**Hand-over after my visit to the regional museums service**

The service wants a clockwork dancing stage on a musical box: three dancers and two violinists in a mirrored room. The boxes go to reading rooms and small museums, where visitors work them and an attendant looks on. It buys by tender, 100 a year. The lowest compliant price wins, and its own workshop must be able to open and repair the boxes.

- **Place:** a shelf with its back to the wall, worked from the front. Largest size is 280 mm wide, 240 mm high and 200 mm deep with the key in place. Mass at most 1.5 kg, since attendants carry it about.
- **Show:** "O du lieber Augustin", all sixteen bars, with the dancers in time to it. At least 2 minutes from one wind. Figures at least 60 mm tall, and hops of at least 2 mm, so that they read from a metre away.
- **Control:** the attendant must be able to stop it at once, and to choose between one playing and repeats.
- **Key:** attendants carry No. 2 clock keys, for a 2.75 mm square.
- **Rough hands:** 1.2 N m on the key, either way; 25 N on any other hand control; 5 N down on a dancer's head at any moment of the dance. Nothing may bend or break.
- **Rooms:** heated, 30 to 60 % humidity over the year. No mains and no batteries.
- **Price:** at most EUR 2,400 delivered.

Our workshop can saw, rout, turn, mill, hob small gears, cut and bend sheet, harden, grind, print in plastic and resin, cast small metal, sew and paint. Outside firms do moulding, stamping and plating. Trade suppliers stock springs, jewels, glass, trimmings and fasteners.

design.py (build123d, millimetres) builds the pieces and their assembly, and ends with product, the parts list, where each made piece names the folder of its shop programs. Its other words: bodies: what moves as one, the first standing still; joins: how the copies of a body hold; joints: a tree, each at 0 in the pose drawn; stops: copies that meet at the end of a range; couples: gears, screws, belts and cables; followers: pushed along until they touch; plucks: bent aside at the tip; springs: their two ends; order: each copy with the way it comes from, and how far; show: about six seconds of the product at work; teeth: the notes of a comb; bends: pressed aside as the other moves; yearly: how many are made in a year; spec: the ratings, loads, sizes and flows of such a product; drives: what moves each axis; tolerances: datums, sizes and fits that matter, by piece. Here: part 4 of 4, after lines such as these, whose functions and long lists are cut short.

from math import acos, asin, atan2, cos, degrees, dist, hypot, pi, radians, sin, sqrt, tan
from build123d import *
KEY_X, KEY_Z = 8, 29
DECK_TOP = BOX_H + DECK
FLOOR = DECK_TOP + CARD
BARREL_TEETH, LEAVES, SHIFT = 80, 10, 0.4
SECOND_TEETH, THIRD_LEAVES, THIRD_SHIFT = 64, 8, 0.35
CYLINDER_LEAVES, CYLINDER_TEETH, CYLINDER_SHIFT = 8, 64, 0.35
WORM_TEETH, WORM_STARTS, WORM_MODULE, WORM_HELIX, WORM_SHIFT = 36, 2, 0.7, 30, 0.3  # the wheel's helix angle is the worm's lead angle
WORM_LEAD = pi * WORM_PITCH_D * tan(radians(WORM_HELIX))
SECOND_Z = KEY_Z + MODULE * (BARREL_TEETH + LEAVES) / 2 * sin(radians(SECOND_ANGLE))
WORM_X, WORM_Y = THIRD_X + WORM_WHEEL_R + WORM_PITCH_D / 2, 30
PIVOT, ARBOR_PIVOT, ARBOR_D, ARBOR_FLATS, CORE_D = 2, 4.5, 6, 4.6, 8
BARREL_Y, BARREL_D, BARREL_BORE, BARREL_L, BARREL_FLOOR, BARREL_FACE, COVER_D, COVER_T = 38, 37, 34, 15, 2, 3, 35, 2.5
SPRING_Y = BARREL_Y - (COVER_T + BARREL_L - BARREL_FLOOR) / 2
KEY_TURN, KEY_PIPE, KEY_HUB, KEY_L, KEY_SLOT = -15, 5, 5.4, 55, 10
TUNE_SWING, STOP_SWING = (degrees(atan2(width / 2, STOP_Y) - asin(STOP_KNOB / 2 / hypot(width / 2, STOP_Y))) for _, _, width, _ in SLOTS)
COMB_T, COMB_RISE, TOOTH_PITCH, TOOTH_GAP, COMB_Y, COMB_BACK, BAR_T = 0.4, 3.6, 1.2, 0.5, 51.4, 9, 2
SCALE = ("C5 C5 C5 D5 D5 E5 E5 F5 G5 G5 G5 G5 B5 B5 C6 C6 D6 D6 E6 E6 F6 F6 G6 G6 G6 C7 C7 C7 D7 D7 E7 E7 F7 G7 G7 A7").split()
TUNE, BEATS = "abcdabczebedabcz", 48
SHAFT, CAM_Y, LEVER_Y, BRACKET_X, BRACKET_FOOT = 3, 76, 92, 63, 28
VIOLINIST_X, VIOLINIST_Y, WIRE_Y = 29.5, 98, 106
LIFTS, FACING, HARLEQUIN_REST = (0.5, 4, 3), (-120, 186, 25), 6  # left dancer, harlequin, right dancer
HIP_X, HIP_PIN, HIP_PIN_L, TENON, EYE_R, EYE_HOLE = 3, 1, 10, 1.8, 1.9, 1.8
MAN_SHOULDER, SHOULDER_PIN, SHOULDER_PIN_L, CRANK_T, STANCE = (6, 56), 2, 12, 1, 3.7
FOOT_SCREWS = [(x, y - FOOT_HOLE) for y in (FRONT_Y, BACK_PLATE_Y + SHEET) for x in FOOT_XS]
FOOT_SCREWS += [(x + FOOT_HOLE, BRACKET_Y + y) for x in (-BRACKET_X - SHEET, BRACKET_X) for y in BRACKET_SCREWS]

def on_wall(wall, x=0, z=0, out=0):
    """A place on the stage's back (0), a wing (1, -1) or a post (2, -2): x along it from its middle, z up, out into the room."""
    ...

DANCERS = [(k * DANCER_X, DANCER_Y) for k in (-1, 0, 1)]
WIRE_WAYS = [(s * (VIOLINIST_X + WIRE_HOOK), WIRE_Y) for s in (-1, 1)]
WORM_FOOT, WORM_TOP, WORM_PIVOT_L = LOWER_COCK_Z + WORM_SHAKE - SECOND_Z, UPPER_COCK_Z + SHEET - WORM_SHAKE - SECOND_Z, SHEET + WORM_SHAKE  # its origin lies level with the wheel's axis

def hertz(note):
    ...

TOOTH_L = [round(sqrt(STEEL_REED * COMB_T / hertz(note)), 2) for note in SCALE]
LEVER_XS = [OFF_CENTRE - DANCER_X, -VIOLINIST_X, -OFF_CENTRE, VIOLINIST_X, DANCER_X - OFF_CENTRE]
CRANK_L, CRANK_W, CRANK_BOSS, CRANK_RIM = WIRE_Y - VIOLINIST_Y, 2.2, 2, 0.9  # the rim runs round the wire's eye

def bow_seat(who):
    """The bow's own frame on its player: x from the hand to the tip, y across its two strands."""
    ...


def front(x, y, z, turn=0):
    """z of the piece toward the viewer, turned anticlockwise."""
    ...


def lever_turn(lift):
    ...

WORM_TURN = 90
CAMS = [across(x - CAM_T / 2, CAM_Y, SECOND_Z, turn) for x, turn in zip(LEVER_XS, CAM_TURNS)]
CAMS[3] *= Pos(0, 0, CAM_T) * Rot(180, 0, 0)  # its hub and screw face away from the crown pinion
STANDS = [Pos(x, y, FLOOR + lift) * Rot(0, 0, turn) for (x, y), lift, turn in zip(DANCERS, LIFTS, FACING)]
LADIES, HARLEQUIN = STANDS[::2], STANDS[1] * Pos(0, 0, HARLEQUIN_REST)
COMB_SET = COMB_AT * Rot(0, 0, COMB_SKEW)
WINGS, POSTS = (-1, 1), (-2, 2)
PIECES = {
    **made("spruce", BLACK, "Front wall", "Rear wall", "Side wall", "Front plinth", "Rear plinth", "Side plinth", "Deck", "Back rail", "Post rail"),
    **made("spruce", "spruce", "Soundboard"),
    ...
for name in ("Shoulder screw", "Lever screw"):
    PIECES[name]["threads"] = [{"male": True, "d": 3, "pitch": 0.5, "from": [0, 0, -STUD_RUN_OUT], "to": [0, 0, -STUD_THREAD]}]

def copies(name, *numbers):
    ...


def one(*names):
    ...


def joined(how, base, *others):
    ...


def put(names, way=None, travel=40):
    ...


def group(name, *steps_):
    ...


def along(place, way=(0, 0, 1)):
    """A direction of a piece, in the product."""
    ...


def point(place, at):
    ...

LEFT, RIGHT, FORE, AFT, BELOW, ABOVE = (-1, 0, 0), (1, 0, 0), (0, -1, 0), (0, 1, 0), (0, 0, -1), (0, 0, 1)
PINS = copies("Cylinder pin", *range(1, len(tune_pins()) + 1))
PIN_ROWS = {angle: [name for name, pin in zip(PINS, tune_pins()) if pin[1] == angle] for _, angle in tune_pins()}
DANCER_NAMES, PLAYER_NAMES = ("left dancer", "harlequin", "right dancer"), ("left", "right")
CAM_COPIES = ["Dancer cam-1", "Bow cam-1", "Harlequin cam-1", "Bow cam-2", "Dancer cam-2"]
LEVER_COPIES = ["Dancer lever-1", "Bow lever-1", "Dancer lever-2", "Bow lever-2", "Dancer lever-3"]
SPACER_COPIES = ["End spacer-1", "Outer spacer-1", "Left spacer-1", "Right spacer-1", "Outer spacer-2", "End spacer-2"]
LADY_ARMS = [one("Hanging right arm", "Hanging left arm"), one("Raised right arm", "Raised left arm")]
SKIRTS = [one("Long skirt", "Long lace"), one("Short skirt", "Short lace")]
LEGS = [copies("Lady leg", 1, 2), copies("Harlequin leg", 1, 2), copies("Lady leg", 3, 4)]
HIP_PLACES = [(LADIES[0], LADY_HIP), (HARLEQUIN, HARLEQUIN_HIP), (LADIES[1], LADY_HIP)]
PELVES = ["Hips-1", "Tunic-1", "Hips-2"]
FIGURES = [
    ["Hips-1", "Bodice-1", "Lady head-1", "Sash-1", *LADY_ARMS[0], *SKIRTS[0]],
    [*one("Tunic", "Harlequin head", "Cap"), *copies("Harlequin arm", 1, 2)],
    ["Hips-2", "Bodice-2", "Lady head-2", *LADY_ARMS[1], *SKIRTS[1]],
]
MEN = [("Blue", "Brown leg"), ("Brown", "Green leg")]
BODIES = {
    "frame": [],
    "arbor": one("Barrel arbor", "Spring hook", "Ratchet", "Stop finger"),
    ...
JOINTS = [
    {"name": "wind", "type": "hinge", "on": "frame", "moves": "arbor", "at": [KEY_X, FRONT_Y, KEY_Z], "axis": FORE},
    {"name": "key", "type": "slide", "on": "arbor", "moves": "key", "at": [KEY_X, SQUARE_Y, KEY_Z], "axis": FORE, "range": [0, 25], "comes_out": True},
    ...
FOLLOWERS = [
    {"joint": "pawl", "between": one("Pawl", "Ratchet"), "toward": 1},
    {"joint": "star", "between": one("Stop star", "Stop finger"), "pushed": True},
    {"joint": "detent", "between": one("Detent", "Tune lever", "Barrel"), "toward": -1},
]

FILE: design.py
for k, (name, (x, y), lift, (place, hip)) in enumerate(zip(DANCER_NAMES, DANCERS, LIFTS, HIP_PLACES)):
    hop = (3.3, 5.2, 3.3)[k]
    BODIES[f"{name} lever"] = [LEVER_COPIES[2 * k]]
    BODIES[name] = [f"Dancer rod-{k + 1}", f"Rod collar-{k + 1}", f"Foot disc-{k + 1}", f"Set screw-{k + 9}", f"Hip pin-{k + 1}", *FIGURES[k]]
    JOINTS += [
        {"name": f"{name} lever", "type": "hinge", "on": "frame", "moves": f"{name} lever", "at": [LEVER_XS[2 * k], LEVER_Y, SECOND_Z], "axis": LEFT, "range": [lever_turn(lift) - lever_turn(h) for h in (-0.1, hop)]},
        {"name": name, "type": "turn-slide", "on": "frame", "moves": name, "at": [x, y, DECK_TOP], "axis": ABOVE, "range": [-0.1 - lift, hop - lift]},
    ]
    FOLLOWERS += [
        {"joint": f"{name} lever", "between": [LEVER_COPIES[2 * k], CAM_COPIES[2 * k]], "toward": -1},
        {"joint": f"{name}.slide", "between": [f"Foot disc-{k + 1}", LEVER_COPIES[2 * k]], "toward": -1},
    ]
    for leg, side, s in zip(LEGS[k], ("right", "left"), (-1, 1)):
        BODIES[f"{name} {side} leg"] = [leg]
        JOINTS.append({"name": f"{name} {side} leg", "type": "hinge", "on": name, "moves": f"{name} {side} leg", "at": point(place, (s * HIP_X, *hip)), "axis": along(place, RIGHT), "slack": True})
for k, (name, (x, y), (coat_, _)) in enumerate(zip(PLAYER_NAMES, WIRE_WAYS, MEN), 1):
    BODIES[f"{name} bow lever"] = [f"Bow lever-{k}"]
    BODIES[f"{name} bow arm"] = [f"{coat_} bow arm-1", f"Violin bow-{k}", f"Shoulder pin-{k}", f"Arm crank-{k}"]
    BODIES[f"{name} bow wire"] = [f"Bow wire-{k}", f"Wire weight-{k}", *copies("Set screw", 2 * k + 11, 2 * k + 12)]
    JOINTS += [
        {"name": f"{name} bow lever", "type": "hinge", "on": "frame", "moves": f"{name} bow lever", "at": [LEVER_XS[2 * k - 1], LEVER_Y, SECOND_Z], "axis": LEFT, "range": [-7.5, 7.5]},
        {"name": f"{name} bow wire", "type": "slide", "on": "frame", "moves": f"{name} bow wire", "at": [x, y, DECK_TOP], "axis": ABOVE, "range": [-1.9, 1.9]},
        {"name": f"{name} bow", "type": "hinge", "on": "frame", "moves": f"{name} bow arm", "at": [x, VIOLINIST_Y, FLOOR + MAN_SHOULDER[1]], "axis": LEFT, "range": [-14, 14]},
    ]
    FOLLOWERS += [
        {"joint": f"{name} bow lever", "between": [f"Bow lever-{k}", f"Bow cam-{k}"], "toward": 1},
        {"joint": f"{name} bow wire", "between": [f"Wire weight-{k}", f"Bow lever-{k}"], "toward": -1},
    ]

FOOTED, COCKS = [*one("Front plate", "Back plate"), *copies("Cam bracket", 1, 2)], one("Second cock", "Lower cock", "Upper cock")
JOINS = [
    *joined("glue", "Front wall-1", *copies("Side wall", 1, 2), *one("Soundboard", "Front plinth", "Key collar", "Label", "Hole liner")),
    *joined("glue", "Front plinth-1", "Hole liner-2"),
    *joined("glue", "Rear wall-1", *copies("Side wall", 1, 2), *one("Soundboard", "Rear plinth")),
    *[[f"Side plinth-{k}", f"Side wall-{k}", "glue"] for k in (1, 2)],
    *joined("glue", "Deck-1", *one("Guide rail", "Floor paper"), *copies("Guide bush", 1, 2, 3), *copies("Dowel", *range(1, 9)), *copies("Leg wire", 1, 2, 3, 4)),
    *joined("glue", "Guide rail-1", *copies("Guide bush", 4, 5, 6)),
    *joined("glue", "Back panel-1", *copies("Dowel", 1, 2, 9, 10), *copies("Wing", 1, 2), *one("Picture", "Back dado", "Back rail")),
    *joined("glue", "Back cornice-1", *copies("Dowel", 9, 10), *one("Back eyelets", "Back pearls")),
    *joined("glue", "Picture mount-1", "Picture-1", *copies("Picture crest", 1, 2), *copies("Picture border", 1, 2)),
    *joined("press", "Barrel-1", "Barrel cover-1", "Spring hook-2"),
    *joined("press", "Barrel cover-1", "Star stud-1"),
    *joined("press", "Barrel arbor-1", "Spring hook-1"),
    *[[f"Clinch nut-{k + 1}", FOOTED[k // 2], "press"] for k in range(len(FOOT_SCREWS))],
    *joined("press", "Second arbor-1", "Second wheel-1"),
    *joined("press", "Third arbor-1", "Worm wheel-1"),
    *joined("solder", "Worm-1", "Fan-1"),  # soft solder, below the worm's tempering heat
    *joined("glue", "Upper cock-1", "Endstone-1"),
    *joined("braze", "Key pipe-1", "Key bow-1"),
    *joined("press", "Detent arbor-1", "Detent-1"),
    *[[f"Steady pin-{2 * k + j}", cock, "press"] for k, cock in enumerate(COCKS) for j in (1, 2)],
    *[[pin, bar, "press"] for pin in copies("Steady pin", 7, 8) for bar in copies("Comb bar", 1, 2)],
    *joined("solder", "Comb-1", *copies("Comb bar", 1, 2)),  # soft solder over the whole face, below the strip's tempering heat
    *[[f"Rod collar-{k}", f"Dancer rod-{k}", "solder"] for k in (1, 2, 3)],
    *joined("press", "Bedplate-1", "Spindle-1", *copies("Bed foot", 1, 2, 3)),
    *joined("press", "Cylinder-1", "Cylinder wheel-1"),
    *joined("press", "Cylinder-1", *PINS),  # driven in tight and locked by a lining of shellac; their tips are then ground to one diameter
    *joined("press", "Lever rod-1", *copies("Cam bracket", 1, 2)),
    *joined("glue", "Tunic-1", "Harlequin head-1", *copies("Harlequin arm", 1, 2)),
    *joined("glue", "Harlequin head-1", "Cap-1"),
    *joined("tie", "Bodice-1", "Sash-1"),
]
for k, pelvis in enumerate(PELVES, 1):
    JOINS += joined("glue", pelvis, f"Dancer rod-{k}", f"Hip pin-{k}")
for k, (coat_, leg) in enumerate(MEN, 1):
    JOINS += [
        *joined("glue", f"Wing-{k}", *copies("Dowel", 3 * k, 3 * k + 1, 3 * k + 8, 3 * k + 9), f"Post-{k}", f"Mirror-{k}", f"Wing dado-{k}"),
        *joined("glue", f"Post-{k}", *copies("Dowel", 3 * k + 2, 3 * k + 10), f"Post dado-{k}", f"Foot dado-{k}", f"Post rail-{k}"),
        *joined("glue", f"Mirror mount-{k}", f"Mirror-{k}", f"Mirror border-{k}"),
        *joined("glue", ("Left", "Right")[k - 1] + " cornice-1", *copies("Dowel", *range(3 * k + 8, 3 * k + 11)), f"Wing eyelets-{k}", f"Post eyelets-{k}", f"Wing pearls-{k}"),
        *joined("glue", f"Bodice-{k}", f"Hips-{k}", f"Lady head-{k}", *LADY_ARMS[k - 1]),
        [SKIRTS[k - 1][0], f"Hips-{k}", "glue"], [*SKIRTS[k - 1], "sew"],
        *joined("glue", f"{coat_} coat-1", *copies("Leg wire", 2 * k - 1, 2 * k), f"Violinist head-{k}", f"{coat_} violin arm-1"),
        *[[f"{leg}-{j}", f"Leg wire-{2 * k + j - 2}", "glue"] for j in (1, 2)],
        [f"Violin-{k}", f"{coat_} violin arm-1", "glue"],
        *joined("glue", f"{coat_} bow arm-1", f"Violin bow-{k}", f"Shoulder pin-{k}"),
        [f"Arm crank-{k}", f"Shoulder pin-{k}", "press"],
    ]

HOOK_WAY = along(front(0, 0, 0, KEY_TURN), (0, 1, 0))
MOTOR_STEPS = [
    group("arbor", put("Barrel arbor-1"), put("Spring hook-1", HOOK_WAY, 10)),
    group("cover", put("Barrel cover-1"), put("Stop star-1", AFT), put("Star stud-1", AFT)),
    group(
        "barrel", put("Barrel-1"), put("Spring hook-2", [-v for v in HOOK_WAY], 10), put("@arbor", AFT), {"put": ["Mainspring-1"], "in_place": "wound"},
        put("@cover", AFT), put("Stop finger-1", AFT),
    ),
    *[group(name, put(name), put(copies("Clinch nut", 2 * k + 1, 2 * k + 2), ABOVE, 5)) for k, name in enumerate(FOOTED)],
    group("second", put("Second arbor-1"), put("Second wheel-1", FORE)),
    group("third", put("Third arbor-1"), put("Worm wheel-1", AFT)),
    group("worm", put("Worm-1"), put("Fan-1", along(Rot(0, 0, WORM_TURN), AFT))),
    group("detent", put("Detent arbor-1"), put("Detent-1", AFT)),
    group("second cock", put("Second cock-1"), put(copies("Steady pin", 1, 2), FORE, 5)),
    group("lower cock", put("Lower cock-1"), put(copies("Steady pin", 3, 4), AFT, 5)),
    group("upper cock", put("Upper cock-1"), put(copies("Steady pin", 5, 6), BELOW, 5), put("Endstone-1", ABOVE)),
    group("back plate", put("@Back plate-1"), put("@lower cock", FORE), put(copies("Cock screw", 3, 4), AFT)),
    group(
        "motor", put("@Front plate-1"), put(copies("Pillar", 1, 2, 3, 4), AFT), put(copies("Pillar screw", 1, 2, 3, 4), FORE),
        put("Pawl-1", AFT), put("Shoulder screw-1", AFT), put("Shoulder nut-1", FORE),
        put("Click washer-1", AFT), put("Pawl spring-1", AFT), put("Click screw-1", AFT), put("Click nut-1", FORE), put("Ratchet-1", AFT), put("@second", AFT),
        {"put": ["@barrel"], "path": [[0, 14, 0], [0, 0, -1], [0, 60, 0]]}, put("@third", AFT), put("@detent", AFT), put("@back plate", AFT), put(copies("Pillar screw", 5, 6, 7, 8), AFT),
        put("Shaft collar-2", AFT), put("@second cock", AFT), put(copies("Cock screw", 1, 2), AFT), put("Set screw-12", RIGHT), put("Crown pinion-1", AFT), put("Set screw-8", RIGHT),
        {"put": ["@worm"], "path": [[0, 0, WORM_PIVOT_L], [1.3, 0, 0], [0, 0, 50]], "lead": WORM_LEAD, "at": [WORM_X, WORM_Y, SECOND_Z]},
        put("@upper cock", ABOVE), put(copies("Cock screw", 5, 6), ABOVE),
        put("Stop lever-1", RIGHT), {"put": ["Tune lever-1"], "path": [[-2, 0, 0], [0, -40, 0]]},
        put(copies("Wave washer", 1, 2), ABOVE), put(copies("Lever screw", 1, 2), ABOVE), put(copies("Shoulder nut", 2, 3), BELOW),
    ),
]
MUSIC_STEPS = [
    group("cylinder", put("Cylinder-1"), *[put(row, (cos(radians(a)), 0, sin(radians(a))), 5) for a, row in PIN_ROWS.items()], put("Cylinder wheel-1", FORE)),
    group("comb", put("Comb bar-2"), put(copies("Steady pin", 7, 8), ABOVE, 5), put("Comb-1", ABOVE), put("Comb bar-1", ABOVE)),
    group(
        "music", put("Bedplate-1"), put(copies("Bed foot", 1, 2, 3), BELOW), put("@cylinder", ABOVE), put("Spindle-1", AFT, 60),
        put("@comb", RIGHT), put(copies("Comb screw", 1, 2, 3), ABOVE),
    ),
]
CAM_STEPS = [put("@Cam bracket-1"), put(one("Lever rod", "Camshaft"), RIGHT, 140)]
for k in range(5):
    CAM_STEPS += [put(SPACER_COPIES[k], RIGHT, 140), put(CAM_COPIES[k], RIGHT, 140), put(f"Set screw-{k + 1}", along(CAMS[k], RIGHT), 8), put(LEVER_COPIES[k], RIGHT, 140)]
    CAM_STEPS += [put("Crown wheel-1", RIGHT, 140), put("Set screw-6", ABOVE, 8)] * (k == 2)
CAM_STEPS += [put(["End spacer-2", "Shaft collar-1"], RIGHT), put("@Cam bracket-2", RIGHT), put("Set screw-7", ABOVE)]
# Dancers' rods and violinists' wires are fitted and set on the bench; nothing ties the deck to the works
DECK_STEPS = [
    put("Deck-1"), put(copies("Guide bush", 1, 2, 3), ABOVE), put("Floor paper-1", ABOVE), *[put(f"@rod {k}", BELOW, 80) for k in (1, 2, 3)],
    put("Guide rail-1", BELOW), put(copies("Guide bush", 4, 5, 6), BELOW), put(copies("Foot disc", 1, 2, 3), BELOW), *[put(f"Set screw-{k + 9}", along(STANDS[k], RIGHT), 8) for k in range(3)],
    put("@violinist 1", ABOVE, 60), put("@violinist 2", ABOVE, 60), put(copies("Wire weight", 1, 2), BELOW), put(copies("Set screw", 13, 15), RIGHT, 8), put(copies("Set screw", 14, 16), LEFT, 8),
]
ROD_STEPS = [group(f"rod {k}", put(f"Dancer rod-{k}"), put(f"Rod collar-{k}", BELOW)) for k in (1, 2, 3)]
FIGURE_STEPS, STAGE_STEPS = [], []
for k, (coat_, leg) in enumerate(MEN, 1):
    lady, who, into = LADIES[k - 1], coat_.lower(), along(on_wall(WINGS[k - 1]))
    inward = along(on_wall(POSTS[k - 1]))
    FIGURE_STEPS += [
        group(
            f"violinist {k}", put(f"{coat_} coat-1"), put(copies("Leg wire", 2 * k - 1, 2 * k), BELOW), put(copies(leg, 1, 2), BELOW, 50),
            put(f"Arm crank-{k}", AFT), put(f"Shoulder pin-{k}", LEFT), put(f"{coat_} violin arm-1", RIGHT),
            put(f"Violin-{k}", ABOVE), put(f"Violinist head-{k}", ABOVE), put(f"{coat_} bow arm-1", LEFT), put(f"Violin bow-{k}", tuple(bow_seat(who).x_dir)),
            {"put": [f"Bow wire-{k}"], "in_place": "threaded"},
        ),
        group(f"skirt {k}", put(SKIRTS[k - 1][0]), put(SKIRTS[k - 1][1], BELOW)),
        group(
            f"lady {k}", put(f"Hips-{k}"), put(LEGS[2 * k - 2], BELOW), put(f"Hip pin-{2 * k - 1}", along(lady, RIGHT)), put(f"@skirt {k}", ABOVE), put(f"Bodice-{k}", ABOVE),
            *[{"put": ["Sash-1"], "in_place": "tied"}] * (k == 1), put(LADY_ARMS[k - 1][0], along(lady, LEFT)), put(LADY_ARMS[k - 1][1], along(lady, RIGHT)), put(f"Lady head-{k}", ABOVE),
        ),
    ]
    STAGE_STEPS += [
        group(f"wing {k}", put(f"Wing-{k}"), put(f"Wing dado-{k}", into), put(f"Mirror-{k}", into), put(f"Mirror mount-{k}", into), put(f"Mirror border-{k}", into)),
        group(f"post {k}", put(f"Post-{k}"), put(f"Post dado-{k}", inward), put(f"Post rail-{k}", inward), put(f"Foot dado-{k}", FORE)),
        group(f"cornice {k}", put(("Left", "Right")[k - 1] + " cornice-1"), put([f"Wing eyelets-{k}", f"Wing pearls-{k}"], into), put(f"Post eyelets-{k}", inward)),
    ]
ORDER = [
    group("key", put("Key pipe-1"), put("Key bow-1", FORE)),
    *MOTOR_STEPS, *MUSIC_STEPS, group("cams", *CAM_STEPS), *FIGURE_STEPS, *ROD_STEPS, group("deck", *DECK_STEPS), *STAGE_STEPS,
    group(
        "harlequin", put("Tunic-1"), put(LEGS[1], BELOW), put("Hip pin-2", along(HARLEQUIN, RIGHT)), put("Harlequin arm-1", along(HARLEQUIN, RIGHT)),
        put("Harlequin arm-2", along(HARLEQUIN, LEFT)), put("Harlequin head-1", ABOVE), put("Cap-1", ABOVE),
    ),
    group("back", put("Back panel-1"), put(one("Picture", "Back dado"), FORE), put(one("Picture mount", "Back rail"), FORE), put(copies("Picture crest", 1, 2), FORE), put(copies("Picture border", 1, 2), FORE)),
    group("back cornice", put("Back cornice-1"), put(one("Back eyelets", "Back pearls"), FORE)),
    put("Soundboard-1"), put("@motor", ABOVE, 80), put(copies("Foot screw", 1, 2, 3, 4), BELOW),
    {"put": ["@music"], "path": [[0, 6, 0], [130, 0, 0]]}, put(copies("Bed screw", 1, 2, 3), BELOW),  # meshed with the tune's end under the comb and the barrel's hole under the detent
    {"put": ["@cams"], "path": [[0, 3, 0], [0, 0, 80]]}, put(copies("Foot screw", 5, 6, 7, 8), BELOW),
    put("Side wall-1", LEFT), put("Side wall-2", RIGHT), put("Rear wall-1", AFT), put("Front wall-1", FORE),
    put("Side plinth-1", LEFT), put("Side plinth-2", RIGHT), put("Rear plinth-1", AFT), put("Front plinth-1", FORE), put([*one("Key collar", "Label"), *copies("Hole liner", 1, 2)], FORE),
    put("@deck", ABOVE), put(copies("Dowel", *range(1, 9)), ABOVE),
    put("@lady 1", ABOVE, 60), put("@harlequin", ABOVE, 60), put("@lady 2", ABOVE, 60),
    *[put(f"@{name}", ABOVE, 130) for name in ("back", "wing 1", "wing 2", "post 1", "post 2")], put(copies("Dowel", *range(9, 17)), ABOVE),
    *[put(f"@{name}", ABOVE) for name in ("back cornice", "cornice 1", "cornice 2")], put(copies("Deck screw", 1, 2, 3, 4), ABOVE),
    put("@key", FORE),
]


def dance(beat):
    twists = {f"{name}.turn": beat * twist for name, twist in zip(DANCER_NAMES, (13, -15, -13))}
    kicks = {f"{name} {side} leg": s * (-1) ** beat * 7 for name in DANCER_NAMES for side, s in (("right", 1), ("left", -1))}
    return {"run": beat * 360 / BEATS, **twists, **kicks}


product = {
    "name": "Musical automaton with three dancers and two violinists",
    "yearly": 100,
    "pieces": PIECES,
    "bodies": BODIES,
    "joins": JOINS,
    "joints": JOINTS,

    "stops": [
        *[{"joint": "stop", "at": at, "between": one("Stop lever", "Front wall")} for at in (-2 * STOP_SWING, 0)],
        *[{"joint": "tune", "at": at, "between": one("Tune lever", "Front wall")} for at in (0, 2 * TUNE_SWING)],
    ],
    "couples": [
        {"follows": "second arbor", "drive": "run", "ratio": -BARREL_TEETH / LEAVES, "between": one("Second arbor", "Barrel")},
        {"follows": "cylinder", "drive": "second arbor", "ratio": -CYLINDER_LEAVES / CYLINDER_TEETH, "between": one("Cylinder wheel", "Second arbor")},
        {"follows": "third arbor", "drive": "second arbor", "ratio": -SECOND_TEETH / THIRD_LEAVES, "between": one("Third arbor", "Second wheel")},
        {"follows": "fan", "drive": "third arbor", "ratio": -WORM_TEETH / WORM_STARTS, "between": one("Worm", "Worm wheel")},
        {"follows": "camshaft", "drive": "second arbor", "ratio": -1, "between": one("Crown wheel", "Crown pinion")},
        *[{"follows": f"{name} bow", "drive": f"{name} bow wire", "ratio": -degrees(1 / CRANK_L), "between": [f"Arm crank-{k}", f"Bow wire-{k}"]} for k, name in enumerate(PLAYER_NAMES, 1)],
    ],
    "followers": FOLLOWERS,
    # The motor is the mainspring between arbor and barrel; rated and peak are its torque run down and fully wound
    "drives": [{"joint": "run", "by": one("Barrel arbor", "Barrel"), "rated": 0.12, "peak": 0.22, "speed": 12}],
    "plucks": [one("Comb", "Cylinder")],
    "teeth": [
        {"note_hz": round(hertz(note), 1), **{end: point(COMB_SET, (x, k * TOOTH_PITCH, COMB_T / 2)) for end, x in (("root", length), ("tip", 0))}}
        for k, (note, length) in enumerate(zip(SCALE, TOOTH_L))
    ],
    "bends": [one("Pawl spring", "Pawl")],
    "springs": [{"copy": "Mainspring-1", "from": ["arbor", point(front(KEY_X, SPRING_Y, KEY_Z, KEY_TURN), (0, CORE_D / 2, 0))], "to": ["barrel", point(front(KEY_X, SPRING_Y, KEY_Z, KEY_TURN), (0, BARREL_BORE / 2, 0))]}],
    "order": ORDER,
    # Each cock is screwed to its back plate and set so that its arbor runs free; the steady pins' holes are then reamed through both, and the four pieces stay a set
    "tolerances": {"together": [["Back plate", cock] for cock in ("Second cock", "Lower cock", "Upper cock")]},
    "show": [
        {"move": {"tune": 2 * TUNE_SWING}, "seconds": 0.2},
        {"move": {"wind": 364}, "seconds": 0.8},
        {"move": {"wind": 360}, "seconds": 0.1},
        {"move": {"stop": -2 * STOP_SWING}, "seconds": 0.2},
        {"move": {"tune": 0}, "seconds": 0.2},
        *[{"move": dance(beat), "seconds": 30 / BEATS, "steady": True} for beat in range(1, 9)],
        {"move": {"stop": 0}, "seconds": 0.2},
    ],
    "spec": {
        "size": [250, None, 220],
        "grams": 1000,  # an estimate
        "loads": [{"joint": "wind", "newton_metres": 1.2}, {"joint": "stop", "newtons": 25}, {"joint": "tune", "newtons": 25}],  # finger and thumb on the key, a finger on each lever
    },
}
